# Hotel delivery robot: product brief

**Who needs it, and why**
- A rental firm leases delivery robots to hotels. They take meals, towels and parcels from the desk to the rooms on their own, riding the lifts.
- Units move from hotel to hotel. Guests and staff push, kick and lean on them.

**Volume and cost**
- 3,000 a year.
- Works cost of 3,000 EUR at most, with tooling spread over 9,000 robots.

**Goods**
- Two bays, locked separately, each for 10 kg and a parcel 250 wide, 300 deep and 240 high (mm).
- A spilled 0.2 l drink stays in its bay, also on a ramp.
- A closed bay resists 100 N in its opening direction, with or without power.
- A moving door presses on a caught hand with 50 N at most.
- Opening a bay takes no more than 50 mm of extra floor.

**Size and mass**
- At most 500 wide, 560 long and 1,200 high (mm); 60 kg empty.
- Turns round within a 700 mm circle.

**Travel**
- 1.0 m/s; ramps of 1:12, sills of 10 mm, lift gaps of 35 mm, all fully loaded.
- Stops from full speed within 1 m down a dry 1:12 ramp, and stays there without power.
- Runs 8 hours on a charge.
- Lobbies have glass doors, low luggage and overhanging tables.

**Must fit**
- The existing dock touches the robot's leading face with two contacts, 105 and 129 mm above the floor: 29.4 V, 8 A.

**Safety, life and service**
- Emergency stop to ISO 13850, at least 600 mm above the floor.
- 50 deliveries a day for four years.
- One technician changes the battery within 15 minutes.

---

## What the floor asks of the wheels

I plan for 52 kg empty, so 72 kg or 706 N loaded. With 165 mm driven wheels and 75 mm casters:

- **Ramp:** 706 × 0.083 = 59 N. Rolling drag (2%) adds 14 N and speeding up at 0.5 m/s² adds 36 N. Half of 109 N at 82.5 mm is 4.5 N m a wheel.
- **10 mm sill:** a front pair of casters with 203 N on it needs 203 × 25.5 / 27.5 = 188 N, or 7.8 N m a wheel.
- **35 mm gap:** 203 × 17.5 / 33.2 = 107 N.
- **Speed:** 1.0 m/s is 116 rpm.

A bought hub motor of 6 N m rated, 12 N m peak and 180 rpm covers all four without a reducer. It brings its own bearings, encoder and spring-applied brake.

## Layouts weighed

| Question | Option | At the brief's limits | Result |
|---|---|---|---|
| Wheels | Driven pair 150 mm behind the middle, two casters | Turning circle of about 850 mm | Too wide |
| | Driven pair amidships, rigid, four casters | A 10 mm sill under the front casters lifts the axle 5 mm | Loses its grip |
| | The same, sprung | Circle of 595 mm; wheels follow by 13.5 mm | Chosen |
| Doors | Hinged | A 315 mm leaf swings out by its own width | Over 50 mm |
| | Two nested doors sliding upright | No extra floor | Chosen |
| Scanner | On the roof | Looks over luggage | Lost |
| | In a slot between base and tower | Beam about 230 mm up, some 200° ahead | Chosen |

The cost aim allows one scanner, so the view behind is poor. Two rear ultrasonic sensors watch the middle of it, and the robot backs at 0.2 m/s at most. Six more look ahead for glass. One depth camera looks up from the base under tables, and one looks down from the head of the front panel.

## Keeping weight on the driven wheels

Each wheel hangs on a trailing arm. Its pivot lies 155 mm ahead of the axle and only 44 mm above the floor, so braking takes 44/155 = 0.28 of its force off the wheels' load. A pivot at axle height would take 0.53.

A spring of 2.3 N/mm, pressed 38.5 mm, gives 88 N. At levers of 205 and 155 mm that is 117 N at the wheel, and arm and motor add 33 N. The pair thus bears 300 N and the casters bear the rest.

The brakes give 2 × 4 / 0.0825 = 97 N against the ramp's 59 N. They need a floor friction of 97 / (300 − 27) = 0.36. The front casters at a 10 mm sill need 188 / (300 + 53) = 0.53, and the driven wheels themselves need 39.4 / 72.5 = 0.54 to climb it.

The battery (25.2 V, 40 Ah, 5.6 kg) lies between the wheels, as low as it can. For 8 hours at 80% of its capacity it must hold 92 × 8 / 0.8 = 920 Wh, and 30 Ah would give only 756. Its 56 cells of 5 Ah, each 21 × 70 mm, lie in two rows of 28 and give 1,008 Wh in a case of 160 × 160 × 100 mm.

## Two doors in one shaft of space

The upper door runs down 283 mm in front of the lower one, and the lower door runs up 283 mm behind the upper one. With 300 mm each would come within about 8 mm of the other's foot, and only clutch and reversing would guard a finger there. Buffers 75 mm long stop the opening doors sooner: they leave 25 mm, and mouths 261 mm high above and 251 mm below. Only one opens at a time. Between the bays lies a band about 120 mm high, which takes both drives and the navigation computer.

A worm gearmotor turns a cross shaft with a 20-tooth, 5 mm pitch pulley at each end. A belt on one side only would rack the door with 28 N × 189 mm = 5.3 N m. At 75 rpm the door moves at 125 mm/s and opens in 2.3 s.

- **Caught hand:** a friction clutch slips at 0.45 N m, and 0.45 / 0.0159 = 28 N. With about 12 N of door weight, an edge presses with some 40 N.
- **Lifting:** the upper door, the heavier one, weighs about 12 N, which leaves 16 N for the friction of guides and brushes.
- **Locking:** a spring-applied tooth brake holds 2 N m, or 126 N, without power. The worm adds 28 N through the clutch. The upper door's weight helps it open, so 142 N remain.

## Frame and covers

A 3 mm steel pan steps up over the casters. Posts carry an aluminium deck above it, and four 19 mm steel posts carry the tower through the waist behind the scanner. The tower is extruded posts with bolted shelves. Shelves and drive tray weigh about 2.3 kg in 1.9 mm aluminium; steel would make that 6.7 kg, high up.

The cost aim also settles the covers. Ten large moulds at an assumed 50,000 EUR each come to 56 EUR a robot over 9,000 robots, so moulding is affordable. Sheet parts stay laser-cut and bent, without dies, and one shelf, shaft, slider and motor bracket serve all their places.

| Pieces | Material | Process, and what it asks |
|---|---|---|
| Base shell | PC-ABS | Injection moulded with a slide for each face; sensor seats drilled |
| Rim, panels, doors, cap, liners, fascia, button cup, grille | ABS | Injection moulded; large covers with 3 mm walls; draft |
| Spill trays | ABS | Vacuum formed; flanks at 20° |
| Light strips; camera windows | PC; acrylic | Moulded; laser-cut |
| Contact block; charging pads | PA6-GF30; brass C260 | Moulded; laser-cut and bent |
| Pan, floor plate, pivot clevis | Steel S235 | Laser-cut and bent; close holes drilled |
| Battery tray and strap, brackets, contact bar, door carriers | Steel DC01 | Laser-cut and bent, zinc plated |
| Deck, roof, shelves, drive tray | Aluminium 5052-H32 | Laser-cut; all but the deck bent |
| Tower posts, door rails | Aluminium 6063-T6 | Extruded with screw ports |
| Wheel carriers | Aluminium A380 | Die-cast; seats milled |
| Wing pillars | Aluminium 6061-T6 | Turned, tapped |
| Guide posts, pivot pin | Hardened shaft steel | Ends machined |
| Slot posts, cross shafts | Steel 11SMnPb30 | Turned; shaft flat milled |
| Sliders, belt clamps; cable combs | Acetal; TPU | Moulded |
| Springs; stops, buffers, sleeves | Spring steel; EPDM | Coiled; cut to length |
| Three circuit boards | FR4 | Etched, populated |

Motors, casters, clutches, locks, belts, sensors, computers and the wheel driver are bought.

## Where the leads part

One docking connector in the waist joins base and tower. All leads of the base shell end in one keyed plug under a hand hole. From the waist the harness runs forward under the lower bay and climbs behind the front panel through two combs. Motor leads have loops for the suspension, the cap's leads let it rise 200 mm, and the side stop button's lead lets its panel stand off 50 mm.

## Building and servicing

The pan takes arms, posts, motors and springs, then wheel driver and power board, deck, base shell, casters and scanner. The tower is built separately from the floor plate up, set on, and held by four M8 screws from below. The battery goes in last, on a tray held by four M5 screws.

For service the same four M8 screws free the tower without a cable to undo. The battery comes out downward, so the robot has to stand on a rack. One technician can't lift 52 kg, so the rack in the service kit is a lift, open under the hatch, that the robot rolls onto.

## Check against the brief

| Target | Verdict |
|---|---|
| 3,000 EUR | Not costed: pieces, bought units and assembly are to be priced before release; one scanner, shared parts, moulded covers and die-free sheet parts serve it |
| 10 kg and parcel | Parcel fits: tray floor 284 × 349, lower mouth 315 × 251 mm. The tray's rim takes 7 of these: 244 mm for a parcel of 240, to be tried; load to be tested |
| 0.2 l spill | Met at rest: askew at 45°, the worst on the ramp, the tray, 17 mm deep, holds 17 × 288² / 6 mm³ = 0.24 l. At 12 mm it would hold only 12 × 204² / 6 mm³ = 0.08 l; speeding up askew at 0.5 m/s², the 17 mm hold only 17³ / (6 × 0.059 × 0.110) mm³ = 0.13 l, so the robot must take ramps straight, where they hold 0.31 l; to be tested in motion |
| 100 N on a closed bay | 142 N by the ratings of lock and clutch; set screws and grommets to be tested |
| 50 N on a hand | About 40 N static; to be tested moving |
| Extra floor | Met: none |
| 500 × 560 × 1,200 mm | Met: 442 × 500 × 1,051 |
| 60 kg | 52 kg planned; wider base and ballast may add 8 kg; to be weighed |
| Pushing, leaning | **Missed:** 20 to 30 N at the top lifts a pair of casters; stance and ballast are to be worked out; kicks on the 3 mm covers are to be tested |
| 700 mm circle | Met: 595, or 636 with a base 500 mm wide |
| 1.0 m/s, ramp | Met: 116 of 180 rpm, and 4.5 of the rated 6 N m a wheel |
| Sills, gaps | Torque suffices; grip to be tested, with the ballast in |
| Stop within 1 m | (97 − 59) / 72 = 0.53 m/s², so 0.95 m; the rolling drag, left out here, makes up for the brakes' delay. Above 97 / (0.5 + 0.82) = 73 kg, which 1 kg of ballast reaches, the brakes must be stronger; to be tested |
| Hold on ramp | 97 against 59 N; met on a dry floor |
| 8 hours | 1,008 Wh × 0.8 / 92 W = 8.8 h with an aged battery; to be tested |
| Glass, luggage, tables | Sensors for each; to be tested |
| Dock contacts | Met: pads at 105 and 129 mm, wired for 29.4 V and 8 A behind a 10 A fuse |
| Stop at 600 mm | Height met: 730 mm, in the right side panel. **ISO 13850 missed:** it wants yellow behind the red button, and both dishes are white; they must be yellow, and the stop chain's PL c is to be worked out |
| Four years | To be tested: 73,000 openings a door |
| Battery in 15 minutes | To be tested, also with a flat battery: the brakes then hold until the charging socket is fed |

The doors fill the rear face from 283 to 1,003 mm, and the button's 60 mm dish does not fit the cap above them. I put one in the base, but at 157 mm it alone would miss the 600 mm. A second one therefore sits 730 mm up in the right side panel, in the same dish and in series with the first. It stands 3 mm out beyond the base, so a wall that the robot grazes can press it; the wider base must stand out past it. A touch strip inside the skirt opens the same stop chain, but its threshold must be set on a built robot.

Other weak spots:
- On wet floors the wheels may slip in a lift gap, and stopping takes longer. Tests on wet tiles must choose tyres that still pull through the gap, and set a lower speed for entrances.
- A sideways push of 20 to 30 N at the top lifts a pair of casters of the empty robot. A leaning guest could topple it: the casters must stand wider, in a base of up to 500 mm, but 30 mm more on their 135 mm gains only a fifth. It needs low ballast too, as much as tipping tests show, with brakes and springs to match.
- A robot whose base has no power keeps its bays locked until the tower is lifted and fed with 24 V. The tower needs a service socket that can be reached without lifting it.

## Not yet safe to lean on

Stance, ballast with brakes and springs to match, wet-floor grip and speed, and the stop chain's PL c are still to be worked out, and the lift for changing the battery is still to be chosen. Yellow stop dishes and the tower's service socket are to be added. The model that follows doesn't have them yet, and they hold up its release.

design.py (build123d, millimetres) builds the pieces and their assembly, and ends with product, the parts list, where each made piece names the folder of its shop programs. Its other words: bodies: what moves as one, the first standing still; joins: how the copies of a body hold; joints: a tree, each at 0 in the pose drawn; stops: copies that meet at the end of a range; couples: gears, screws, belts and cables; rolls: how it runs on the floor; springs: their two ends; cables: drawn only; order: each copy with the way it comes from, and how far; show: about six seconds of the product at work; along: threaded on before the wire is fixed; carries: the load of its use; yearly: how many are made in a year; spec: the ratings, loads, sizes and flows of such a product; drives: what moves each axis; tools: tool points with their payload. Part 1 of 4:

FILE: design.py
"""Hotel delivery robot: two bays behind nested sliding doors, on a sprung differential drive. The sensor face leads, toward -y."""

import math
from functools import cache

from build123d import *


# ---------------------------------------------------------------- sizes of the skin
WIDTH = 436
LENGTH = 490  # front to rear
CORNER, SIDE_CROWN, FACE_CROWN = 66, 4, 3
CORNER_X, CORNER_Y = WIDTH / 2 - SIDE_CROWN - CORNER, LENGTH / 2 - FACE_CROWN - CORNER
FACE = LENGTH / 2
WALL, SEAM, DRAFT, EDGE_DRAFT = 3, 0.8, 1, 0.5  # walls and draft
INSIDE_R, ROOT_R = WALL / 2, WALL / 4  # inside corners between walls, and at the roots of ribs and bosses
SHUT_OFF = 3  # the lean of an open end, beside which the mould's halves shut on each other
FAR = 300  # beyond the skin, in plan

SKIRT_Z, FRONT_DECK_Z, REAR_DECK_Z, WAIST_Z = 30, 209, 221, 248.5
WAIST_FRONT, WAIST_REAR, RAMP_FRONT, RAMP_REAR = -105, 85, -122, 112  # the waist behind the scanner
BASE_FLARE, BASE_DRAFT, BASE_EDGE, DECK_FALL = 1.5, 0.6, 6, 0.5
NOTCH_Z, NOTCH_HALF, NOTCH_BACK = 195, 42, -203
FACET_Z, FACET_TILT = 160, 12
STRIP_Z = {-1: 168, 1: 159}  # lower edge of the light strips, front and rear
STRIP_H, STRIP_X, STRIP_END, STRIP_T, STRIP_LEDGE = 23, 86, 183, 1.5, 5.5
GATE_ROOM = 0.6  # a rebate runs on past its strip's end on the flank, to clear the gate's vestige
CREASE_ANGLE, CREASE_DROP, CREASE_DEPTH, CREASE_BEVEL = 36, 70, 1.4, 2.5
STOP_Z, CUP_D, CUP_FLOOR_D, CUP_FLANGE_D, CUP_DEPTH, CUP_T = 157, 60, 52, 69, 12, 2  # stop button on the door face, 6 proud of it
SIDE_STOP_Y, SIDE_STOP_Z = -110, 730  # the second stop button, in the right side panel
STOP_HOLE, STOP_KEY, STOP_KEY_REACH = 22.3, 3.2, 24.1  # IEC 60947-5-1 mounting hole with its keyway
CONTACT_Z, CONTACT_W, CONTACT_H = 117, 46, 56
SONAR_D, SONAR_PITCH, SONAR_Z, REAR_SONAR_Z = 15, 28.5, 267, 203
CORNER_SONAR_X, CORNER_SONAR_TURN = 160, 12
FLANK_D, FLANK_Y, FLANK_Z = 8, -40, 195  # a range sensor in each flank
SWITCH_Y, SWITCH_Z, SWITCH_D = (-14, 14, 42), 218, 16  # power switch, keyed wheel release and charging socket in the right flank
APERTURES, APERTURE_D, LOW_CAMERA_Z = (-30, 2, 29), 14, 181
LIDAR_Y, LIDAR_W = -162, 70
GRILLE_Y, GRILLE_W, GRILLE_L, GRILLE_LOBE = 137, 116, 36, (72, 18)  # grille in the rear deck

RIM_Z, RIM_TOP = 249, 282
PANEL_Z, CAP_Z, CAP_TOP, CAP_EDGE = RIM_TOP + SEAM, 988, 1035, 5
PANEL_SEAM_Y, JAMB_Y, JAMB_X, SIDE_EDGE, SLOT_END_Z = -179, 168.5, 207, 199.4, 330  # side panels
SLOT_FOOT_X, SLOT_FOOT_Z = 210, 348  # each door slot ends in a wider foot, below its brush
RECESS_HALF, RECESS_TOP, RECESS_FOOT, RECESS_DEPTH, RECESS_R = 126, 1009, 295, 28, 22
RECESS_SIDE, RECESS_BROW, RECESS_LAND, RECESS_BLEND, RECESS_FADE = 14, 20, 2.5, 9, 345
DOOR_SEAM_Z, DOOR_TOP, DOOR_SHOULDER = 597, 1003, (186, 206)  # upper door
DOOR_INSET, LOWER_DOOR_TOP, LOWER_DOOR_WRAP, DOOR_FOOT, DOOR_FLARE = 18, 636, 162, 6, 6  # lower door
DOOR_GAP, GUARD_RISE = 2.5, 8  # room beside a sliding door, and the height of the upper door's finger guard over its edge
LENS_X, LENS_Z, LENS_D = 92, 1021.5, 14
SCREEN_Y, SCREEN_Z, SCREEN_TILT = 77, 1042, 2.5
GLASS_W, GLASS_L, GLASS_T = 284, 190, 2  # screen
MIC_Y, MIC_D = 196, 10  # microphone
WEDGE, WEDGE_BACK = (GLASS_W + 8, GLASS_L + 56), 22  # the top of the wedge that carries the screen
WEDGE_DROP, WEDGE_SPREAD, WEDGE_BLEND = 18, (28, 60), 15  # its flanks spread so far as they drop, and run out into the cap
PANEL_TOP, DOOR_Y, DOOR_LIP = CAP_Z - SEAM, JAMB_Y + DOOR_GAP, DOOR_FOOT + DOOR_FLARE

SIDES = (1, -1)
X, Y, Z = Vector(1, 0, 0), Vector(0, 1, 0), Vector(0, 0, 1)
PITCH = {3: 0.5, 4: 0.7, 5: 0.8, 6: 1, 8: 1.25}
CLEAR = {3: 3.4, 4: 4.5, 5: 5.5, 6: 6.6, 8: 9}
CLINCH_HOLE, STANDOFF_HOLE, STANDOFF_H = {3: 4.2, 4: 5.4, 5: 6.4, 6: 8.7}, 4.2, 12
PILOT, INSERT_D, INSERT_L = {2.9: 2.3, 3.5: 2.8}, 5, 8
PAN_T, PLATE_T, FLOOR_T, SHEET, THIN, BOARD_T = 3.04, 4.76, 3.04, 1.9, 1.52, 1.6

# ---------------------------------------------------------------- chassis
WHEEL_D, WHEEL_W, TRACK = 165, 45, 324
AXLE_Z, HUB_PATTERN, HUB_FACE_X = WHEEL_D / 2, 36, 129  # hub motor flange: four M6 on a 36 square
CASTER_X, CASTER_Y, CASTER_H, CASTER_D, CASTER_TRAIL, CASTER_PATTERN, CASTER_T = 135, 172, 95, 75, 22, (73, 45), 2.5
PAN_Z, PAN_HALF, PAN_BEND, RISER_Y, WING_HALF, WING_END = 35, 136, 3.5, 95, 208, 212
PAN_TOP, WING_TOP = PAN_Z + PAN_T, CASTER_H + PAN_T
PLATE_Z, PLATE_HALF, PLATE_FRONT, PLATE_REAR = 183, 205, -205, 164
PLATE_TOP = PLATE_Z + PLATE_T
BUSH_D, BUSH_L, BUSH_FLANGE = 16, 10, 1.5
# Each wheel trails from a low pivot far ahead of it, between the front casters: only 0.28 of its thrust or braking shifts its load.
PIVOT_Y, PIVOT_Z, SWING = -155, 44, 5  # the wheel rises and drops 13.5
CARRIER_L, CARRIER_SLOPE = math.hypot(PIVOT_Y, AXLE_Z - PIVOT_Z), math.degrees(math.atan2(AXLE_Z - PIVOT_Z, -PIVOT_Y))
CARRIER_W, CARRIER_H, CARRIER_WALL, CARRIER_RIB, CARRIER_BAY = 25, 24, 4.5, 4, 21
KNEE, KNEE_ANGLE = (HUB_FACE_X - 1 - CARRIER_W / 2, -76), 50  # here the arm turns in, between battery and caster
HUB_PAD, HUB_PAD_T, SPOT_FACE, LEAD_HOLE = 50, 6, 11.113, 15.5
LEAD_BUSH_BORE, LEAD_BUSH_L = 12, 27
THRUST_WASHER = (24, 13, 2.5)  # ISO 7089, size 12
BARREL_D, BARREL_CORE, BARREL_X = 25, 13.6, (THRUST_WASHER[2] / 2 + BUSH_FLANGE + 0.1, 56)
DIE_DRAFT, CORE_DRAFT, SLIDE_DRAFT, CAST_STOCK = 1.5, 3, 1.8, 0.4
PIVOT_L, CLOSE_HOLE = 2 * (BARREL_X[1] + BUSH_FLANGE) + 0.4, 6.1  # a close hole locates by its M6 screw
CLEVIS_W, CLEVIS_NOSE, CLEVIS_PATTERN = 44, 11, (76, 22)
CLEVIS_Y, ARM_WINDOW, ARM_WINDOW_TOP, ARM_WINDOW_Y = PIVOT_Y + CLEVIS_NOSE - CLEVIS_W / 2, 240, 84, -87
RISER_LEG, PAN_EAR = 40, 12  # the front riser's legs beside that window stand on ears of the floor, ahead of the tyres
ARM_WINDOW_R, WING_NECK, WING_ROOT_R = 10, 11, 10  # the casters' blows pass round the window's top corners and the wings' roots
GUIDE_D, GUIDE_X, GUIDE_Y = 12.7, 112, 50
FORK_Z, FORK_W, FORK_T, FORK_GAP, FORK_ROOT, FORK_END = AXLE_Z + 9, 32, 6, 18, 46, 70
SPRING_WIRE, SPRING_D, SPRING_COILS, SPRING_FREE = 2.8, 34, 9, 130  # 2.3 N/mm: at rest each wheel bears 150 N, the casters the rest
SPRING_FITTED = PLATE_Z - FORK_Z
STOP_D, STOP_BORE = 25.4, GUIDE_D - 0.4
FORK_TRAVEL = round((GUIDE_Y + math.sqrt(STOP_D ** 2 - FORK_GAP ** 2) / 2 - PIVOT_Y) * math.tan(math.radians(SWING)), 1)
REBOUND_L, BUMP_L = round(FORK_Z - FORK_T - FORK_TRAVEL - PAN_TOP), SPRING_FITTED - FORK_TRAVEL - 0.2
PILLAR_D, PILLAR_X, PILLAR_Y = 15.875, 160, 128
SLOT_POST_D, SLOT_POST_X, SLOT_POST_Y = 19.05, 192, (-85, 68)  # beside the floor plate's flanges, and outside the tyres
WELL_X, WELL_Y, WELL_FLOOR = 88, (-68, 55), 3
DUCT_Y, DUCT_W, DUCT_L = -62, 90, 36
COUPLER, COUPLER_SCREW_X, COUPLER_T, COUPLER_Z = (80, 28), 50, 3, 232  # the docking connector between base and tower
HARNESS_X, HARNESS, HARNESS_SCREW_Y, HARNESS_LOCK_Y = 72, (24, 56), 36, 22  # the one connector of all that is wired in the base shell
HARNESS_SOCKET_H, HARNESS_PLUG_H, HAND_HOLE = 16, 24, (72, 76)
CLIP_W, CLIP_H, CLIP_L, CLIP_T, CLIP_X, CLIP_Y = 26, 12, 14, 1.5, 72, (-200, 172)
FEELER_Z, FEELER_T, FEELER_X, FEELER_CASE = (36, 48), 1, 50, (26, 10, 6)  # the contact strip inside the skirt
KEY_HOLE, SCANNER_PORT = 6.4, 22  # in the deck plate: ways for a screwdriver, and for the scanner's plug
BATTERY_W, BATTERY_H, FOAM_T, FOAM_FITTED = 160, 100, 6, 4
STRAP_W, STRAP_HALF, STRAP_FOOT, STRAP_SCREW_X = 40, BATTERY_W / 2 + 1.5, 18, 94
HATCH, HATCH_NOTCH, HATCH_PATTERN, HATCH_COVER_W, HATCH_COVER_REAR = (170, 164), (210, 46), (194, 136), 220, 88
BATTERY_LIP_W, BATTERY_LIP_H, BATTERY_LIP_PLAY = 100, 18, 1  # the tray's lip stops the battery short of the wheel carriers
HEAD_RELIEF, HUB_RELIEF = 14, (18, 40)  # notches: in the battery tray for the guide posts' screws, in the pan for the hub motors at full drop
DRIVER_Y, DRIVER_W, DRIVER_L, DRIVER_H, DRIVER_HOLES = 158, 128, 97, 31, (140, 76)
POWER_Y, POWER_BOARD = -157, (190, 90)
PEG_D, PEG_X, PEG_Y = 3, 3, 6.2  # the locating pegs of a Molex Mega-Fit header, from its middle
CONTROL_Y, CONTROL_BOARD = 20, (110, 76)
BOARD_INSET, BOARD_R, BOARD_SPAN = 5, 3, 80
FAN_X, FAN_Y, FAN_W, FAN_T, FAN_PATTERN = 26, 141, 40, 10, 32
LIDAR_PATTERN, LIDAR_BASE, LIDAR_H = 56, 31, 58
CAMERA_W, CAMERA_H, CAMERA_L, CAMERA_HOLES, CAMERA_DROP = 90, 24, 18, 45, 7
WINDOW_W, WINDOW_H, WINDOW_T = 82, 20, 1.5
TRANSDUCER_D, SLEEVE_L, SLEEVE_GRIP, PLUG_L = 12.5, 8, 0.4, 6
BRACKET_SCREWS = [(14, -194), (-14, -194)]
PAD_W, PAD_H, PAD_T, PAD_PITCH, PAD_LEG, BLOCK_T, BLOCK_SCREW, BLOCK_BOSS = 36, 20, 0.76, 24, 6.3, 2.5, 8, 11

# ---------------------------------------------------------------- tower frame
POST_Z, ROOF_Z = 262, 990
FLOOR_Z, ROOF_TOP, POST_L = POST_Z - FLOOR_T, ROOF_Z + SHEET, ROOF_Z - POST_Z
POST_W, POST_X, POST_Y = 20, 177, (-208, -10)
FRAME_HALF, FRAME_FRONT = POST_X - POST_W / 2, -220
FLOOR_HALF, FLOOR_REAR, FLOOR_FLANGE, FLANGE_Y = 203, 190, 48, (-196, 156)
RIM_SCREWS = (220, 330)
PANEL_STAY_Z, PANEL_STAY_D, TONGUE_X, TONGUE_W, FRONT_LEDGE = (330, 640, 950), 9, 70, 40, (154, -204)
LEDGE_X, LEDGE_Y, FRONT_LEDGE_W = 193, (-120, 70), 24
RIB_Z, STAY_D, STAY_GAP = (460, 641, 810), 12, 0.5
CAP_WELLS, PORT_D = (262, 130), 10
SHELF_Z, SHELF_DROP, SHELF_BOLT, SHELF_WALL_END, KEY_PORT = (300, 702), 23, 13, 155, 12
LINER_HALF, LINER_H, LINER_BACK, LINER_MOUTH, LINER_DRAFT, LINER_SCREW_X, LINER_SCREW_Z = 160.5, 282, -185, 204, 0.5, 110, 22
LAMP_D, LAMP_L, LAMP_Z, SPRUE_PAD = 22, 12, 235, 1.3
SPILL_W, SPILL_L, SPILL_H, SPILL_T, SILL_H = 300, 365, 19, 2, 12  # the upper sill meets the open door's brush
FASCIA_HALF, FASCIA_BACK, FASCIA_Z, FASCIA_INSET, FIN_HALF = 166, 158, (277, 989), DOOR_INSET + WALL + DOOR_GAP, 174.5
FASCIA_KEEL, FIN_ROOT = 4, 2  # its walls reach below the threshold, and bend out into the fins
RANGER_X, RANGER_Y, RANGER, RANGER_HOLES = -115, -120, (70, 50, 16), (82, 30)
RISER, LANE_PITCH, LANES, COMB_Z, COMB_T = -205, 11, 19, 8, 4  # the harness climbs behind the front panel
TRAY_Z, TRAY_H, TRAY_FRONT, TRAY_REAR, TRAY_BOLT_Z = 600, 78, -190, 122, (620, 662)
TRAY_TOP = TRAY_Z + SHEET
COMPUTER_Y, COMPUTER, COMPUTER_HOLES = -130, (150, 104, 48), (164, 70)
DOOR_BOARD_Y, DOOR_BOARD = -24, (80, 92)
PLAYER_Y, PLAYER, PLAYER_HOLES = 70, (120, 84, 16), (132, 60)

# ---------------------------------------------------------------- door drives
DOOR_TRAVEL = 283  # leaves 25 for a finger between the doors' feet
RAIL_X, RAIL_Y, RAIL_HALF, RAIL_FRONT, RAIL_REAR, RAIL_PORT = 188.75, 140, 9.75, -11.5, 16, (4.9, 11.5)
TRACK_W, TRACK_MOUTH, TRACK_LIP, TRACK_WEB, SLIDER_PLAY, SLIDER_FLOAT = 14, 8, 2, 2.5, 0.3, 0.45
SLIDER_L, SLIDER_SCREW, BLADE_GAP = 36, 13, 1
BUFFER_L, LONG_BUFFER_L = 58, 75  # a door shuts against the short buffers, and opens against the long ones
BLADE_L, ARM_H, ARM_END, TAB_Y, TAB_W, TAB_SCREW, TAB_SCREW_Z = 312, 24, 34, 180, 10.1, 6.7, (30, 160, 295)
BLADE_X = {"upper": RAIL_X + RAIL_HALF + BLADE_GAP, "lower": RAIL_X - RAIL_HALF - BLADE_GAP - THIN}  # inner face of each carrier
# Where the right-hand carrier stands. The lower door's tabs turn inward, so that a driver passes the rails to its screws.
CARRIER_X = {"upper": BLADE_X["upper"], "lower": -BLADE_X["lower"] - THIN}
BLADE_Z = {"upper": POST_Z + LONG_BUFFER_L + DOOR_TRAVEL, "lower": POST_Z + BUFFER_L}
SHAFT_Y, SHAFT_Z, SHAFT_D, SHAFT_FLAT, SHAFT_HALF = {"upper": 84, "lower": 32}, 664, 7.938, 3.2, 195.5
TEETH, BELT_PITCH, BELT_LENGTH, BELT_W, BELT_T, PULLEY_D = 20, 5, 840, 9, 1.7, 30.7  # HTD 5M
BELT_CENTRES = (BELT_LENGTH - TEETH * BELT_PITCH) / 2
IDLER_Z, STRAND = SHAFT_Z - BELT_CENTRES, (PULLEY_D + BELT_T) / 2
IDLER_SLACK, IDLER_TAKE_UP = 6, 3  # an idler rises to let its belt over the flanges, and goes down to tension it
HUB_X, SET_SCREW_X = 170, 176
CLAMP_W, CLAMP_SCREW, CLAMP_BOSS, CLAMP_INSERT_D, CLAMP_INSERT_L = 24, 8, 12.5, 4, 6
MOTOR_X, GEARBOX_HOLES, MOTOR_FOOT = {"upper": 77, "lower": -75}, [(14, 12), (-14, -28)], [(18, 12), (18, -12)]
CLUTCH_D, CLUTCH_X, CLUTCH_SCREW_X, OUTPUT_END, OUTPUT_FLAT = 26, (-35, -58, -68), -63, -43, 5.5  # along the shaft from the gearbox's face
LOCK_X, LOCK_PATTERN, LOCK_SCREW_X = {"upper": -60, "lower": 116}, 35, -31
# Gearmotor and lock ride on the shaft. Two rubber grommets take the torque of each, and give 1 in any direction.
GROMMET_D, GROMMET_HOLE, GROMMET_LIP, SHOULDER_D, SHOULDER_L, SHOULDER_THREAD = 13, 9, 3.2, 5, 8, 5
MOUNT_GAP = (SHOULDER_L - SHEET) / 2
BEARING_HOLES, BEARING_T, SENSOR_HOLES, SENSOR_T = 37, 5, 9, 8
# The upper and the lower end switch of the right rail (1) and of the left rail (-1)
SENSOR_Z = {1: [BLADE_Z["upper"] + ARM_H / 2 - d for d in (0, DOOR_TRAVEL)], -1: [BLADE_Z["lower"] + ARM_H / 2 + d for d in (DOOR_TRAVEL, 0)]}

# Where each keyed socket stands on its board
SOCKETS = {
    "power": {"battery": (-74, 30), "switch": (-32, 33), "wheels": (70, 33), "doors": (86, 14), "stops": (69, -37), "enable": (87, 2),
              "right brake": (87, -9), "left brake": (87, -23), "pads": (-72, -36), "charger": (-54.75, -37),
              "computer": (-25, -38), "player": (14.5, -38), "link": (42, -37)},
    "control": {"link": (-35, -31), "wheels": (-14, -31), "tower": (24, -31), "shell": (-49, 4), "fan": (-22, 32)},
    "door": {"supply": (-17, -39.5), "link": (4, -40), "lamps": (21, -40), "upper motor": (34, -6), "lower motor": (-34, -6),
             "upper lock": (-34, 26), "lower lock": (34, 26), "upper ends": (15, 40), "lower ends": (-15, 40)},
}


# ---------------------------------------------------------------- drawing helpers
def up(z):
    return Plane.XY.offset(z)


def across(y):
    """An upright plane at y on which sketches are drawn in x and z; it faces -y."""
    return Plane.XZ.offset(-y)


def tan(degrees):
    return math.tan(math.radians(degrees))


def box(x, y, z, mode=Mode.ADD):
    """A block between the limits x, y and z, added to the part being built."""
    add(Solid.make_box(*(abs(b - a) for a, b in (x, y, z)), Plane((min(x), min(y), min(z)))), mode=mode)


def rod(place, d, length, draft=0, mode=Mode.ADD):
    """A round pin from a plane along its normal, narrowing by the draft."""
    end = d / 2 - length * tan(draft)
    add(Solid.make_cone(d / 2, end, length, place) if draft else Solid.make_cylinder(d / 2, length, place), mode=mode)


def toward(origin, way, along=None):
    """A plane through a point, with its normal that way."""
    return Plane(origin, x_dir=along, z_dir=way)


def level(points, z, way=Z):
    """Planes at the plan points, all at one height."""
    return [toward((x, y, z), way, X) for x, y in points]


def on(seat, points, z=0, way=1):
    """Planes at points of a seat's own x and y, z above it, looking along its normal or against it."""
    return [toward(seat.from_local_coords((x, y, z)), seat.z_dir * way, seat.x_dir) for x, y in points]


def grid(dx, dy, x=0, y=0):
    """The four corners of a rectangle dx by dy about x, y."""
    return [(x + sx * dx / 2, y + sy * dy / 2) for sx in SIDES for sy in SIDES]


def both_sides(points):
    return [(s * x, y) for s in SIDES for x, y in points]


def holes(places, d, depth, draft=0):
    """Round holes from each plane along its normal."""
    end = d / 2 - depth * tan(draft)
    add([Solid.make_cone(d / 2, end, depth, p) if draft else Solid.make_cylinder(d / 2, depth, p) for p in places], mode=Mode.SUBTRACT)


def turned(points, place=Plane.XY):
    """A profile of (radius, height) revolved about the plane's normal."""
    with BuildPart() as part:
        with BuildSketch(Plane.XZ):
            add(Face(Wire.make_polygon(points)))
        revolve(axis=Axis.Z)
    return part.solid().moved(place.location)


def tapped(places, d, depth):
    """Blind tapped holes: the thread at its major diameter, then the tap drill's run-on and point."""
    r, floor = (d - PITCH[d]) / 2, depth + 3 * PITCH[d]
    add([turned([(0, 0), (d / 2, 0), (d / 2, depth), (r, depth), (r, floor), (0, floor + r * tan(31))], p) for p in places], mode=Mode.SUBTRACT)


def flange(edge, out, fold, width, leg, t, angle=90, r=None, corner=3):
    """A bend and its leg on a sheet's edge. edge: the edge's middle, on the face that lies inside the bend."""
    r, across_bend = r or t, Plane(edge, x_dir=out, z_dir=Vector(out).cross(fold))
    with BuildPart() as part:
        root = Plane(Vector(edge) - Vector(fold) * (t / 2), x_dir=across_bend.z_dir, z_dir=out)
        axis = Axis(Vector(edge) + Vector(fold) * r, across_bend.z_dir)
        with BuildSketch(root):
            Rectangle(width, t)
        revolve(axis=axis, revolution_arc=angle)
        end = Face.make_rect(width, t, root).rotate(axis, angle)
        extrude(end, amount=leg)
        if corner:
            tip = part.faces().filter_by(GeomType.PLANE).filter_by(lambda f: f.normal_at().dot(end.normal_at()) > 0.999)[0]
            fillet(tip.edges().sort_by(SortBy.LENGTH)[:2], corner)
    return part.part


def prism(plane, points, amount, taper=0, radius=0, both=False):
    """A polygon drawn on a plane and extruded along its normal."""
    with BuildPart() as part:
        with BuildSketch(plane) as outline:
            face = Face(Wire.make_polygon(points))
            add(face if face.normal_at().Z > 0 else -face)
            if radius:
                fillet(outline.vertices(), radius)
        extrude(amount=amount, taper=taper, both=both)
    return part.part


def slab(plane, w, h, r, amount, taper=0):
    """A rounded rectangle centred on a plane and extruded along its normal."""
    with BuildPart() as part:
        with BuildSketch(plane):
            RectangleRounded(w, h, r) if r else Rectangle(w, h)
        extrude(amount=amount, taper=taper)
    return part.part


def inside_corners(shape, room=False):
    """The edges along which two faces meet in a hollow corner of 30 degrees or more. room: the shape is the hollow itself."""
    faces_at = {}
    for face in shape.faces():
        for edge in face.edges():
            faces_at.setdefault(edge, []).append(face)
    corners = ShapeList()
    for edge, faces in faces_at.items():
        if len(faces) == 2:
            a, b = (face.normal_at(edge @ 0.5) for face in faces)
            if a.get_angle(b) >= 30 and (a.cross(b).dot(edge % 0.5) > 0) == room:
                corners.append(edge)
    return corners


# ---------------------------------------------------------------- outer forms
@cache
def plan(inset=0):
    """The outline seen from above: four crowned faces that run tangent into four round corners."""
    r = CORNER - inset
    side, face = 2 * math.atan(SIDE_CROWN / CORNER_Y), math.pi / 2 - 2 * math.atan(FACE_CROWN / CORNER_X)
    on = lambda a, sx, sy: (sx * (CORNER_X + r * math.cos(a)), sy * (CORNER_Y + r * math.sin(a)))
    with BuildSketch() as sketch:
        with BuildLine():
            for s in SIDES:
                ThreePointArc(on(side, s, -1), (s * (WIDTH / 2 - inset), 0), on(side, s, 1))
                ThreePointArc(on(face, -1, s), (0, s * (FACE - inset)), on(face, 1, s))
                for t in SIDES:
                    ThreePointArc(on(side, s, t), on(math.pi / 4, s, t), on(face, s, t))
        make_face()
    outline = sketch.face()
    return outline if outline.normal_at().Z > 0 else -outline


def column(inset, z0, z1, taper=0):
    """The plan, drawn from z0 up or down to z1, narrowing on its way by the taper."""
    with BuildPart() as part:
        start = plan(inset).moved(Pos(0, 0, z0))
        extrude(start if z1 > z0 else -start, amount=abs(z1 - z0), taper=taper)
    return part.part


@cache
def base_column(inset):
    return column(inset - BASE_FLARE, SKIRT_Z, WAIST_Z + 10, BASE_DRAFT)


def base_face(z):
    """How far the middle of the base's front or rear face lies from the centre at height z."""
    return FACE + BASE_FLARE - (z - SKIRT_Z) * tan(BASE_DRAFT)


FACET = Plane((0, -base_face(FACET_Z), FACET_Z), x_dir=(1, 0, 0), z_dir=(0, -1, tan(FACET_TILT)))
LOW_EYE = FACET.shift_origin(FACET.from_local_coords((0, LOW_CAMERA_Z - FACET_Z, 0)))


@cache
def base_form(inset):
    """The base's outside (0) or the room in it (WALL): two decks, the waist between them and the scanner's notch."""
    with BuildPart() as part:
        add(base_column(inset))
        with BuildSketch(Plane.YZ) as deck:
            Polygon((-FAR, 0), (FAR, 0), (FAR, REAR_DECK_Z), (RAMP_REAR, REAR_DECK_Z), (WAIST_REAR, WAIST_Z), (WAIST_FRONT, WAIST_Z),
                    (RAMP_FRONT, FRONT_DECK_Z), (-FAR, FRONT_DECK_Z - DECK_FALL), align=None)
            fillet([v for v in deck.vertices() if abs(v.X) < FAR - 1], 12)
            if inset:
                offset(amount=-inset)
        extrude(amount=FAR, both=True, mode=Mode.INTERSECT)
        tops = [f for f in part.faces() if f.normal_at().Z > 0.2]
        fillet([e for f in tops for e in f.edges() if sum(e in g.edges() for g in tops) == 1], BASE_EDGE - inset)
        rise = FRONT_DECK_Z - NOTCH_Z
        notch = Plane((0, NOTCH_BACK + rise - 50, NOTCH_Z - inset))
        add(slab(notch, 2 * NOTCH_HALF + inset, 100 - 4 * rise + inset, 6, rise + 6, -45), mode=Mode.SUBTRACT)
        with BuildSketch(FACET.offset(-inset)):  # the facet of the lower camera, blended out to both sides
            with Locations((0, 20)):
                Rectangle(2 * NOTCH_HALF + 8 + inset / 3, 70)
        with BuildSketch(FACET.offset(12 - inset)):
            with Locations((0, 20)):
                Rectangle(2 * NOTCH_HALF + 100 + inset / 3, 70)
        loft(ruled=True, mode=Mode.SUBTRACT)
        # the notch's inside corners are rounded
        fillet(inside_corners(part.part, room=inset > 0).filter_by_position(Axis.Z, LOW_CAMERA_Z, WAIST_Z), INSIDE_R)
    return part.part


def strip_prism(grow=0, run_on=0):
    """The outline of a light strip, from its lower edge up, pushed through the +x, +y corner."""
    lean = tan(CREASE_ANGLE)
    x, low, high = STRIP_X - grow * 1.9, -grow, STRIP_H + grow
    outline = [(-x, low), (-FAR, low), (-FAR, high), (-x - (high - low) * lean, high)]
    return prism(Plane((0, STRIP_END - grow - run_on, 0), x_dir=(-1, 0, 0), z_dir=(0, 1, 0)), outline, 80, taper=-0.6, radius=2)


def corner_places(z):
    """The +x, +y corner's frame moved to height z[end], and whether it is mirrored, for all four corners."""
    return [(Pos(0, 0, z[end]) * Rot(0, 0, 90 - 90 * end), mirrored) for end in SIDES for mirrored in (False, True)]


def at_corners(solid):
    return [(solid.mirror(Plane.YZ) if mirrored else solid).moved(place) for place, mirrored in corner_places(STRIP_Z)]


@cache
def strip_column(inset):
    """The base's surface about a light strip, in the strip's own frame."""
    return column(inset + FACE - base_face(STRIP_Z[1] - 10), -10, STRIP_H + 10, BASE_DRAFT)


def crease():
    """The shallow scoop under a light strip: its bevelled inner edge carries on the strip's slanted end, and it fades downward and outward."""
    y, lean = base_face(STRIP_Z[1]), tan(CREASE_ANGLE)
    sag = lambda x: FACE_CROWN * (x / CORNER_X) ** 2
    foot = STRIP_X - CREASE_DROP * lean
    a, b, c = Vector(STRIP_X, y - sag(STRIP_X) - CREASE_DEPTH, 0), Vector(foot, y - sag(foot) + 0.7,
                                                                          -CREASE_DROP), Vector(CORNER_X, y - sag(CORNER_X), 0)
    lip = Vector(STRIP_X - CREASE_BEVEL, y - sag(STRIP_X - CREASE_BEVEL), 0)
    with BuildPart() as part:
        box((0, FAR), (FACE - 25, FAR), (-CREASE_DROP - 10, 1))
        for edge in (c, lip):
            normal = (edge - a).cross(b - a)
            split(bisect_by=Plane(a, z_dir=normal * normal.Y), keep=Keep.TOP)
    return part.part


def recess(grow):
    """The tall recess of the sensor face: deepest under its brow, running out at its foot."""
    side, brow = (grow * math.hypot(1, run / RECESS_DEPTH) for run in (RECESS_SIDE, RECESS_BROW))
    lean = (RECESS_DEPTH + 0.2) / (RECESS_TOP - RECESS_BROW - RECESS_FOOT)
    with BuildPart() as part:
        for f in (-1, 1.2):
            half, top = RECESS_HALF - f * RECESS_SIDE + side, RECESS_TOP - f * RECESS_BROW + brow
            with BuildSketch(across(f * RECESS_DEPTH - FACE)):
                with Locations((0, top / 2)):
                    RectangleRounded(2 * half, top, RECESS_R - 8 * f + grow)
        loft(ruled=True)
        split(bisect_by=Plane((0, grow - FACE - 0.2, RECESS_FOOT), z_dir=(0, -1, lean)), keep=Keep.TOP)
        floor = max(part.faces(), key=lambda f: f.normal_at().Y)
        fillet(floor.edges(), RECESS_BLEND + grow)
    return part.part


BROW = Plane((0, RECESS_DEPTH / 2 - FACE, RECESS_TOP - RECESS_BROW / 2), x_dir=(1, 0, 0), z_dir=(0, -RECESS_BROW, -RECESS_DEPTH))
SCREEN = Plane((0, SCREEN_Y, SCREEN_Z), x_dir=(1, 0, 0), z_dir=(0, tan(SCREEN_TILT), 1))


def brow_tongue(grow):
    """Where the front panel reaches up into the cap."""
    land = RECESS_LAND + grow
    return slab(across(-FACE + 45).shift_origin((0, -FACE + 45, RECESS_TOP - 40)), 2 * (RECESS_HALF + land + 2), 2 * (40 + land), RECESS_R + land, 60)


def door_head(grow):
    """The upper door seen from behind: square below, with a slanted shoulder at each top corner."""
    inner, outer = DOOR_SHOULDER
    half = [(FAR, DOOR_SEAM_Z), (FAR, PANEL_TOP + grow - 0.2), (outer, PANEL_TOP + grow - 0.2), (inner, DOOR_TOP + grow)]
    return prism(toward((0, DOOR_Y - grow, 0), Y, along=-X), half + [(-x, z) for x, z in half[::-1]], 80, taper=0 if grow else EDGE_DRAFT)


@cache
def cap_form(inset):
    """The cap's outside (0) or the room in it (WALL), with the wedge that carries the screen."""
    with BuildPart() as wedge:
        for drop, (wider, longer) in ((WEDGE_DROP, WEDGE_SPREAD), (0, (0, 0))):
            with BuildSketch(SCREEN.offset(-inset - drop)):
                with Locations((0, -WEDGE_BACK)):
                    RectangleRounded(WEDGE[0] + 2 * wider - inset, WEDGE[1] + 2 * longer - inset, 12 + wider)
        loft(ruled=True)
        split(bisect_by=up(CAP_TOP - 1 - inset))
    with BuildPart() as part:
        add(column(inset, CAP_Z, CAP_TOP - inset, DRAFT))
        fillet(part.edges().group_by(Axis.Z)[-1], CAP_EDGE - inset)
        add(wedge.part)
        flat = part.faces().filter_by(Plane.XY).sort_by(Axis.Z)[-1]
        fillet(flat.inner_wires()[0].edges(), WEDGE_BLEND + inset)
        dome = SCREEN.from_local_coords((0, -GLASS_L / 2 - 27, -inset))  # the low blister behind the screen
        with BuildSketch(SCREEN.offset(-inset).shift_origin(dome).offset(-0.5)):
            SlotOverall(92 - inset, 36 - inset)
        extrude(amount=3.5, taper=72)
    return part.part


@cache
def lower_door_form(inset):
    """The lower door's outside (0) or the room behind it (WALL): set back, and flaring out to an upright band at its foot."""
    slope = math.degrees(math.atan2(DOOR_INSET, DOOR_FLARE))
    knee = PANEL_Z + DOOR_FOOT - inset * tan(slope / 2)
    with BuildPart() as part:
        add(column(DOOR_INSET + inset, PANEL_Z, LOWER_DOOR_TOP))
        add(column(inset, PANEL_Z, knee))
        add(column(inset, knee, knee + DOOR_FLARE + 1, slope))
        cove = [edge for edge in part.edges() if abs(edge.center().Z - knee - DOOR_FLARE) < 0.01]
        fillet(cove, DOOR_FLARE + inset)
    return part.part


# ---------------------------------------------------------------- base shell and what sits in it
STOP_SEAT = toward((0, base_face(STOP_Z), STOP_Z), (0, 1, tan(BASE_DRAFT)), X)
CONTACT_SEAT = toward((0, -base_face(CONTACT_Z), CONTACT_Z), (0, -1, tan(BASE_DRAFT)), X)
REAR_SONARS = [toward((s * SONAR_PITCH / 2, base_face(REAR_SONAR_Z), REAR_SONAR_Z), Y) for s in SIDES]
FLANK_SENSORS = [toward((s * (WIDTH / 2 - 0.5), FLANK_Y, FLANK_Z), s * X) for s in SIDES]
SLOT_POSTS = both_sides([(SLOT_POST_X, y) for y in SLOT_POST_Y])
WELLS = both_sides([(WELL_X, y) for y in WELL_Y])


def flank_seat(y, z):
    """A plane that touches the base's crowned right flank."""
    sag = SIDE_CROWN * (y / CORNER_Y) ** 2
    return toward((WIDTH / 2 + base_face(z) - FACE - sag, y, z), (1, 2 * sag / y, tan(BASE_DRAFT)))


SWITCH_SEATS = [flank_seat(y, SWITCH_Z) for y in SWITCH_Y]
SIDE_STOP_SAG = SIDE_CROWN * (SIDE_STOP_Y / CORNER_Y) ** 2
SIDE_STOP_SEAT = toward((WIDTH / 2 - SIDE_STOP_SAG, SIDE_STOP_Y, SIDE_STOP_Z), (1, 2 * SIDE_STOP_SAG / SIDE_STOP_Y, 0), Z)
STOP_SEATS = [STOP_SEAT, SIDE_STOP_SEAT]


def rim_sonars():
    """Three pairs: one looks ahead, and one at each corner a little outward."""
    places = [toward((s * SONAR_PITCH / 2, 0.3 - FACE, SONAR_Z), -Y) for s in SIDES]
    for s in SIDES:
        for x in (CORNER_SONAR_X - SONAR_PITCH / 2, CORNER_SONAR_X + SONAR_PITCH / 2):
            y = CORNER_Y + math.sqrt((CORNER - 0.3) ** 2 - (x - CORNER_X) ** 2)
            turn = max(math.asin((x - CORNER_X) / CORNER) - math.radians(4), math.radians(CORNER_SONAR_TURN / 3))
            places.append(toward((s * x, -y, SONAR_Z), (s * math.sin(turn), -math.cos(turn), 0)))
    return places


def well(x, y, top, foot, d):
    """The outside of a screw well, which narrows toward its foot."""
    return Solid.make_cone(d / 2, d / 2 + (top - foot) * tan(DRAFT), top - foot, toward((x, y, foot), Z))


def base_wells():
    return [well(x, y, WAIST_Z - 1, PLATE_TOP, 15) for x, y in WELLS]


def grille_outline(grow):
    """A bar with a round lobe at the middle of its rear edge."""
    chord, rise = GRILLE_LOBE
    r = chord ** 2 / (8 * rise) + rise / 2
    with BuildSketch() as outline:
        with Locations((0, GRILLE_L / 2 + rise - r)):
            Circle(r + grow)
        split(bisect_by=Plane.XZ, keep=Keep.BOTTOM)
        Rectangle(GRILLE_W + 2 * grow, GRILLE_L + 2 * grow)
        fillet(outline.vertices().filter_by(lambda v: abs(v.X) > r + 1), 6 + grow)
        fillet(outline.vertices().filter_by(lambda v: abs(v.X) < r - 1), 6 - grow)
    return outline.face()


def make_base_shell(drilled=True):
    with BuildPart() as part:
        add(base_form(0))
        add(base_form(WALL), mode=Mode.SUBTRACT)
        add(base_wells())
        add([well(x, y, WAIST_Z + 1, PLATE_TOP + WELL_FLOOR, 10) for x, y in WELLS], mode=Mode.SUBTRACT)
        for z, r in ((WAIST_Z - WALL, INSIDE_R), (PLATE_TOP + WELL_FLOOR, ROOT_R)):  # the wells' roots and floors
            fillet(inside_corners(part.part).filter_by_position(Axis.Z, z - 0.1, z + 0.1), r)
        holes(level(WELLS, PLATE_TOP + WELL_FLOOR, -Z), CLEAR[4] + 0.5, WELL_FLOOR, DRAFT)
        # under the tower: ways for the slot posts and the docking connector, and a hand hole over the shell's plug
        add(slab(toward((HARNESS_X, 0, WAIST_Z), -Z, X), *HAND_HOLE, 20, WALL, DRAFT), mode=Mode.SUBTRACT)
        holes(level(SLOT_POSTS, WAIST_Z, -Z), SLOT_POST_D + 2, WALL, DRAFT)
        add(slab(toward((0, DUCT_Y, WAIST_Z), -Z, X), DUCT_W, DUCT_L, 12, WALL, DRAFT), mode=Mode.SUBTRACT)
        # the decks: scanner and grille
        add(slab(toward((0, LIDAR_Y, FRONT_DECK_Z + 4), -Z, X), LIDAR_W + 2, LIDAR_W + 2, 6, 9, DRAFT), mode=Mode.SUBTRACT)
        for grow, depth in ((0.3, STRIP_T), (-4.5, WALL)):
            extrude(-(Pos(0, GRILLE_Y, REAR_DECK_Z) * grille_outline(grow)), amount=depth, taper=DRAFT, mode=Mode.SUBTRACT)
        # the corners: creases, and the rebates and windows of the light strips
        add(at_corners(crease()), mode=Mode.SUBTRACT)
        add(at_corners(strip_prism(0.2, GATE_ROOM).cut(strip_column(STRIP_T))), mode=Mode.SUBTRACT)
        add(at_corners(strip_prism(-STRIP_LEDGE)), mode=Mode.SUBTRACT)
        # the sensor face: camera apertures and the window of the charging block
        holes([toward((x, -FACE - 3, LOW_CAMERA_Z), Y) for x in APERTURES], APERTURE_D + 0.3, 13.5, DRAFT)
        add(slab(toward((0, -FACE - 3, CONTACT_Z), Y, X), CONTACT_W - 5, CONTACT_H - 7, 3, 8, DRAFT), mode=Mode.SUBTRACT)
        # the door face: the button cup's hole and rebate; then the seats of the switches, transducers and flank sensors
        holes([toward((0, FACE + 3, STOP_Z), -Y)], CUP_D + 2 * CUP_T, 8, DRAFT)
        holes([STOP_SEAT.offset(-STRIP_T)], CUP_FLANGE_D + 0.3, WALL, -2 * DRAFT)
        if drilled:
            holes([p.offset(1).reverse() for p in SWITCH_SEATS], SWITCH_D + 0.5, 6)
            holes([p.offset(1).reverse() for p in REAR_SONARS], SONAR_D, 6)
            holes([p.offset(2).reverse() for p in FLANK_SENSORS], FLANK_D, 8)
    return part.part


def strip_band(outer, inner, grow):
    with BuildPart() as part:
        add(strip_prism(grow))
        add(strip_column(outer), mode=Mode.INTERSECT)
        add(strip_column(inner), mode=Mode.SUBTRACT)
    return part.part


def mirrored(shape):
    """The other hand of a piece."""
    with BuildPart() as part:
        add(shape)
        mirror(about=Plane.YZ, mode=Mode.REPLACE)
    return part.part


def make_light_strip_right():
    return strip_band(0, STRIP_T, 0)


def make_light_strip_left():
    return mirrored(make_light_strip_right())


def make_button_cup():
    """The dish round the stop button. Its flange lies in a rebate of the shell, which takes the blow."""
    r, floor, rim, t = CUP_D / 2, CUP_FLOOR_D / 2, CUP_FLANGE_D / 2, CUP_T
    with BuildPart() as part:
        add(turned([(rim, 0), (r + 0.5, 0), (r - 0.4, -0.9), (floor, -CUP_DEPTH), (STOP_HOLE / 2, -CUP_DEPTH), (STOP_HOLE / 2, -CUP_DEPTH - t),
                    (floor + 1.4, -CUP_DEPTH - t), (r + t - 0.3, -STRIP_T), (rim, -STRIP_T)]))
        for z, corner in ((-CUP_DEPTH, t / 2), (-CUP_DEPTH - t, 1.5 * t)):
            fillet(part.edges().filter_by_position(Axis.Z, z - 0.1, z + 0.1).sort_by(SortBy.LENGTH)[-1], corner)
        box((-STOP_KEY / 2, STOP_KEY / 2), (0, STOP_KEY_REACH - STOP_HOLE / 2), (-CUP_DEPTH - t, -CUP_DEPTH), Mode.SUBTRACT)
    return part.part


def make_deck_grille():
    with BuildPart() as part:
        extrude(grille_outline(0), amount=STRIP_T, taper=DRAFT)
        field = grille_outline(-5.5)
        with BuildSketch():
            for x in range(-45, 46, 6):
                line = (field & Edge.make_line((x, -FAR), (x, FAR))).edge()
                with Locations(line.center()):
                    SlotOverall(round(line.length) - 2, 3, rotation=90)
        extrude(amount=STRIP_T, mode=Mode.SUBTRACT)
    return part.part


def make_contact_block():
    """Carries the two charging pads. Its back lies on the shell at z = 0, and its spigot finds the window."""
    with BuildPart() as part:
        add(slab(Plane.XY, CONTACT_W, CONTACT_H, 5, BLOCK_T, 10))
        back = toward((0, 0, 0), -Z, X)
        add(slab(back, CONTACT_W - 5.6, CONTACT_H - 7.6, 3, 2, DRAFT))
        add(slab(back, CONTACT_W - 8.6, CONTACT_H - 10.6, 1.5, 2, -DRAFT), mode=Mode.SUBTRACT)
        bosses = [(s * BLOCK_SCREW, 0) for s in SIDES]
        for place in level(bosses, 0, -Z):
            rod(place, 6.2, BLOCK_BOSS, DRAFT)
        holes(level(bosses, -BLOCK_BOSS), PILOT[2.9], BLOCK_BOSS + 0.5, 0.6)
        for x, y in grid(PAD_W - PAD_T, PAD_PITCH):  # slots for the pads' blades, widened above for their bends
            span = (y - PAD_LEG / 2 - 0.2, y + PAD_LEG / 2 + 0.2)
            box((x - PAD_T / 2 - 0.3, x + PAD_T / 2 + 0.3), span, (-1, BLOCK_T), Mode.SUBTRACT)
            box((x * 0.91, x), span, (BLOCK_T - 1, BLOCK_T), Mode.SUBTRACT)
    return part.part


def make_charging_pad():
    """A brass plate with two blade terminals, which are tabs 6.3 x 0.8 to IEC 61210 once they are plated."""
    flat = PAD_W / 2 - 2 * PAD_T
    with BuildPart() as part:
        add(slab(Plane.XY, 2 * flat, PAD_H, 2, PAD_T))
        for s in SIDES:
            add(flange((s * flat, 0, 0), s * X, -Z, PAD_LEG, 13, PAD_T, corner=1))
    return part.part


def make_contact_bar():
    """A bridge behind the wall: the block's two screws draw its feet against the shell."""
    with BuildPart() as part:
        add(slab(Plane.XY, 46, 12, 0, THIN))
        for s in SIDES:
            add(flange((s * 23, 0, 0), s * X, -Z, 12, BLOCK_BOSS - WALL - THIN - 0.08, THIN, corner=0))
        holes(level([(s * BLOCK_SCREW, 0) for s in SIDES], 0), CLEAR[3], THIN)
    return part.part


def make_camera_window():
    with BuildPart() as part:
        add(slab(Plane.XY, WINDOW_W, WINDOW_H, 4, WINDOW_T))
    return part.part


# ---------------------------------------------------------------- tower covers
@cache
def rim_form(inset):
    with BuildPart() as part:
        add(column(inset, RIM_TOP, RIM_Z + inset, DRAFT))
        fillet(part.edges().group_by(Axis.Z)[0], 4 - inset)
    return part.part


def make_tower_rim(drilled=True):
    """The tray under the tower, whose floor is the ceiling of the scanner's slot."""
    floor = RIM_Z + WALL
    with BuildPart() as part:
        add(rim_form(0))
        add(rim_form(WALL), mode=Mode.SUBTRACT)
        for x, y in grid(*RIM_SCREWS):  # bosses and ribs
            rod(toward((x, y, floor), Z), 8, FLOOR_Z - floor, DRAFT)
        for s in SIDES:
            add(slab(toward((s * RIM_SCREWS[0] / 2, 0, floor), Z, X), 1.8, 440, 0, 4, DRAFT))
            add(slab(toward((0, s * RIM_SCREWS[1] / 2, floor), Z, X), 300, 1.8, 0, 4, DRAFT))
        beside = [s * (TONGUE_W / 2 + 1) for s in SIDES]  # a rib at each end of a tongue locates the foot of its panel
        ribs = [toward((s * (WIDTH / 2 - 5), LEDGE_Y[0] + d, floor), Z, X) for s in SIDES for d in beside]
        ribs += [toward((TONGUE_X + d, 5 - FACE, floor), Z, Y) for d in beside]
        add([slab(rib, 10, 1.8, 0, RIM_TOP - floor - 1, EDGE_DRAFT) & rim_form(WALL / 2) for rib in ribs])
        holes(level(grid(*RIM_SCREWS), FLOOR_Z, -Z), PILOT[3.5], 8, 0.6)
        holes(level(SLOT_POSTS, floor, -Z), SLOT_POST_D + 1, WALL, DRAFT)
        add(slab(toward((0, DUCT_Y, floor), -Z, X), DUCT_W, DUCT_L, 12, WALL, DRAFT), mode=Mode.SUBTRACT)
        if drilled:
            holes([p.offset(2).reverse() for p in rim_sonars()], SONAR_D, 8)
    return part.part


@cache
def front_form(inset):
    """The front panel's outside (0) or the room behind it (WALL)."""
    with BuildPart() as part:
        add(column(inset, RECESS_FADE if inset else RIM_Z - 40, CAP_TOP + 40))
        add(recess(inset), mode=Mode.SUBTRACT)
        if inset:  # the inside corner behind the recess's edge is rounded down to where it flattens out
            fillet(part.edges(Select.NEW).filter_by_position(Axis.Z, RECESS_FADE + 0.1, CAP_TOP), INSIDE_R)
            add(column(inset, RIM_Z - 40, RECESS_FADE).cut(recess(inset)))
    return part.part


def panel_outline(z0, z1, y, way):
    """What lies beyond y, that way, between two heights; its edges have draft."""
    return prism(toward((0, y, 0), way, Z.cross(way)), [(-FAR, z0), (FAR, z0), (FAR, z1), (-FAR, z1)], 90, taper=EDGE_DRAFT)

def boss(place, d, length, skin):
    """A screw boss that grows from its end face back into a curved wall, and stops within it."""
    return Solid.make_cone(d / 2, d / 2 + length * tan(EDGE_DRAFT), length, place) & skin


FRONT_BOSSES = [toward((s * POST_X, POST_Y[0] - POST_W / 2, z), -Y) for s in SIDES for z in PANEL_STAY_Z]


def band(outer, inner):
    """What lies between two insets from the tower's skin."""
    return column(outer, RIM_Z, CAP_TOP).cut(column(inner, RIM_Z, CAP_TOP))


def front_outline(x, width, z0, z1, y=FRAME_FRONT):
    """What lies ahead of y within these limits; its edges have draft."""
    return slab(toward((x, y, (z0 + z1) / 2), -Y, X), width, z1 - z0, 0, FACE + y, -EDGE_DRAFT)


def make_front_panel():
    """Stands in the rim on two tongues, swings up against the front posts and is screwed to the roof from above."""
    with BuildPart() as part:
        add(panel_outline(PANEL_Z, PANEL_TOP, PANEL_SEAM_Y, -Y))
        add(brow_tongue(0))
        add(front_form(0), mode=Mode.INTERSECT)
        add(front_form(WALL), mode=Mode.SUBTRACT)
        within = column(WALL / 2, PANEL_Z, PANEL_TOP)
        # hollow stays, tongues and ledges
        add([boss(p, PANEL_STAY_D, 25, within) for p in FRONT_BOSSES])
        holes(FRONT_BOSSES, PANEL_STAY_D - 3.6, 12, 0.6)
        tongue, root = band(WALL + 0.4, WALL + 2.4), band(WALL - 1, WALL + 1)
        for s in SIDES:
            x, y = s * FRONT_LEDGE[0], FRONT_LEDGE[1]
            add([front_outline(s * TONGUE_X, TONGUE_W - 0.4, PANEL_Z - 7, PANEL_Z + 4) & tongue,
                 front_outline(s * TONGUE_X, TONGUE_W - 0.4, PANEL_Z + 0.5, PANEL_Z + 4) & root])
            add([front_outline(x, FRONT_LEDGE_W, PANEL_TOP - 4, ROOF_TOP + WALL - 0.2) & tongue,
                 front_outline(x, FRONT_LEDGE_W, PANEL_TOP - 4, PANEL_TOP - 0.5) & root])
            ledge = prism(up(ROOF_TOP), [(x - 11, y + 6), (x + 11, y + 6), (x + 12, -FACE), (x - 12, -FACE)], WALL)
            add(ledge & column(WALL + 1, RIM_Z, CAP_TOP))
            add(slab(toward((x, y + 10, ROOF_TOP), Z, Y), 20 + CLEAR[4] + 1, CLEAR[4], 2.2, WALL), mode=Mode.SUBTRACT)
        for x in APERTURES:  # the three apertures of the upper camera, in the brow
            add(slab(toward((x, -FACE, BROW.origin.Z), Y, X), APERTURE_D + 0.6, 9, 4.4, RECESS_DEPTH, DRAFT), mode=Mode.SUBTRACT)
    return part.part


def side_outline(y0, y1, z0, z1, x=185):
    """What lies outside x within these limits; its edges have draft toward the middle of the robot."""
    return prism(Plane.YZ.offset(x), [(y0, z0), (y1, z0), (y1, z1), (y0, z1)], 40, taper=EDGE_DRAFT)


# Where a side panel leans on the frame when it is pushed: the rear post, the drive tray and the floor plate's flange
STAYS = [*((POST_X + POST_W / 2, POST_Y[1], z) for z in RIB_Z), (FRAME_HALF, -140, RIB_Z[1]), *((FLOOR_HALF + FLOOR_T, y, 294) for y in (-120, 58))]


def side_room():
    """The room behind the right side panel, out of which its front lip and its jamb stand. Their ends and steps lean for the shut-off."""
    front, skin = PANEL_SEAM_Y + SEAM, WIDTH / 2
    lean = lambda x, start=skin: (start - x) * tan(SHUT_OFF)
    head = [(JAMB_X, PANEL_TOP - lean(JAMB_X)), (skin, PANEL_TOP), (skin, PANEL_Z)]
    lip = [*head, (JAMB_X, PANEL_Z + lean(JAMB_X))]
    jamb = [*head, (SIDE_EDGE, PANEL_Z + lean(SIDE_EDGE)), (SIDE_EDGE, SLOT_END_Z - lean(SIDE_EDGE, SLOT_FOOT_X)), (SLOT_FOOT_X, SLOT_END_Z),
            (SLOT_FOOT_X, SLOT_FOOT_Z), (JAMB_X, SLOT_FOOT_Z + lean(JAMB_X, SLOT_FOOT_X))]  # cut back for the slot of the upper door's carrier
    between = side_outline(front + 2.2, JAMB_Y - 2.2, RIM_Z, CAP_TOP)
    with BuildPart() as part:
        add(column(WALL, RIM_Z - 40, CAP_TOP + 40))
        add([prism(across(y), outline, FAR).cut(between) for y, outline in ((0, lip), (FAR, jamb))], mode=Mode.SUBTRACT)
    return part.part


def make_side_panel_right(stop=True):
    """Hooks into the rim by two tongues and is screwed to the roof. Its rear edge turns in as the doors' jamb.
    stop: it has the hole and rebate of a stop button's cup."""
    with BuildPart() as part:
        add(side_outline(PANEL_SEAM_Y + SEAM, JAMB_Y, PANEL_Z, PANEL_TOP, SIDE_EDGE))
        add(column(0, RIM_Z, CAP_TOP), mode=Mode.INTERSECT)
        add(side_room(), mode=Mode.SUBTRACT)
        # tongues and ledges
        tongue, root = band(WALL + 0.4, WALL + 2.4), band(WALL - 1, WALL + 1)
        for y in LEDGE_Y:
            span = (y - TONGUE_W / 2, y + TONGUE_W / 2)
            add([side_outline(*span, PANEL_Z - 7, PANEL_Z + 3) & tongue, side_outline(*span, PANEL_Z, PANEL_Z + 3, SIDE_EDGE) & root])
            add([side_outline(*span, PANEL_TOP - 3, ROOF_TOP + WALL) & tongue, side_outline(*span, PANEL_TOP - 3, PANEL_TOP, SIDE_EDGE) & root])
            ledge = prism(across(y + 19), [(185, ROOF_TOP), (FAR, ROOF_TOP), (FAR, ROOF_TOP + WALL), (185, ROOF_TOP + WALL)], 38)
            add(ledge & column(WALL + 1, RIM_Z, CAP_TOP))
            add(slab(toward((LEDGE_X - 10, y, ROOF_TOP), Z, X), 20 + CLEAR[4], CLEAR[4], 2.2, WALL), mode=Mode.SUBTRACT)
        within = column(WALL / 2, RIM_Z, CAP_TOP)
        for z in RIB_Z:  # stiffening ribs
            add(prism(across(100), [(207.5, z - 0.75), (FAR, z - 1.7), (FAR, z + 1.7), (207.5, z + 0.75)], 250) & within)
        for foot in (toward((x + STAY_GAP, y, z), X) for x, y, z in STAYS):  # hollow stays
            add(boss(foot, STAY_D, 55, within))
            add(Solid.make_cone(STAY_D / 2 - 1.1, STAY_D / 2 - 1.6, 55, foot) & column(WALL, RIM_Z, CAP_TOP), mode=Mode.SUBTRACT)
        if stop:
            holes([toward((WIDTH / 2 + 1, SIDE_STOP_Y, SIDE_STOP_Z), -X)], CUP_D + 2 * CUP_T, 8, DRAFT)
            holes([SIDE_STOP_SEAT.offset(-STRIP_T)], CUP_FLANGE_D + 0.3, WALL, -3 * DRAFT)
    return part.part


def make_side_panel_left():
    return mirrored(make_side_panel_right(False))


def door_bosses(door):
    return [toward((s * (CARRIER_X[door] + TAB_SCREW), TAB_Y + THIN, BLADE_Z[door] + z), Y) for s in SIDES for z in TAB_SCREW_Z]


def closing_edge(width):
    return slab(toward((0, TAB_Y, DOOR_TOP), Y, X), width, 5, 0, 70, -EDGE_DRAFT)


def make_upper_door():
    with BuildPart() as part:
        add(door_head(0))
        add(column(0, DOOR_SEAM_Z - 5, CAP_TOP), mode=Mode.INTERSECT)
        add(column(WALL, DOOR_SEAM_Z - 5, CAP_TOP), mode=Mode.SUBTRACT)
        within = column(WALL / 2, DOOR_SEAM_Z, CAP_TOP)
        for place in door_bosses("upper"):  # bosses, each tied to the side wall
            add(boss(place, 6, 35, within))
            tie = place.shift_origin(place.origin + X * math.copysign(4, place.origin.X))
            add(slab(toward(tie.origin, Y, X), 8, 2.4, 0, 35, -EDGE_DRAFT) & within)
        holes(door_bosses("upper"), PILOT[2.9], 15, 0.6)
        # A broad closing edge at the top and a finger guard at the foot reach in to the lower door
        between = band(WALL / 2, DOOR_INSET - DOOR_GAP)
        add(closing_edge(2 * DOOR_SHOULDER[0] - 3) & between & door_head(0))
        add(slab(toward((0, TAB_Y + 3, DOOR_SEAM_Z + GUARD_RISE), Y, X), WIDTH, 1.1, 0, 70, -EDGE_DRAFT) & between)
        for z, r in ((DOOR_TOP - WALL, INSIDE_R), (DOOR_SEAM_Z + GUARD_RISE, ROOT_R)):
            fillet(inside_corners(part.part).filter_by_position(Axis.Z, z - 2, z + 2).filter_by(lambda e: e.length > 2 * WALL), r)
    return part.part


def door_foot_relief():
    """The lower door's flared foot ends short of the jambs, under a step that leans for the shut-off."""
    step = PANEL_Z + DOOR_LIP + 6
    return prism(Plane.YZ, [(0, 0), (DOOR_Y, 0), (DOOR_Y, step), (0, step + DOOR_Y * tan(SHUT_OFF))], FAR, both=True)


def make_lower_door():
    with BuildPart() as part:
        add(panel_outline(PANEL_Z - 1, LOWER_DOOR_TOP - 0.5, LOWER_DOOR_WRAP, Y))
        add(door_foot_relief(), mode=Mode.SUBTRACT)
        add(lower_door_form(0), mode=Mode.INTERSECT)
        add(lower_door_form(WALL), mode=Mode.SUBTRACT)
        within = column(DOOR_INSET + WALL / 2, PANEL_Z, LOWER_DOOR_TOP)
        add([boss(place, 6, 40, within) for place in door_bosses("lower")])
        for s in SIDES:  # a rib runs up each corner from boss to boss
            low, high = (BLADE_Z["lower"] + z for z in TAB_SCREW_Z[::2])
            add(slab(toward((s * (CARRIER_X["lower"] + TAB_SCREW), 190, (low + high) / 2), Y, X), 1.3, high - low, 0, 30, -EDGE_DRAFT) & within)
        holes(door_bosses("lower"), PILOT[2.9], 15, 0.6)
    return part.part


CAP_SCREWS = grid(*CAP_WELLS, y=SCREEN_Y)
LENS_SEAT = toward((LENS_X, 1.75 - FACE, LENS_Z), -Y)
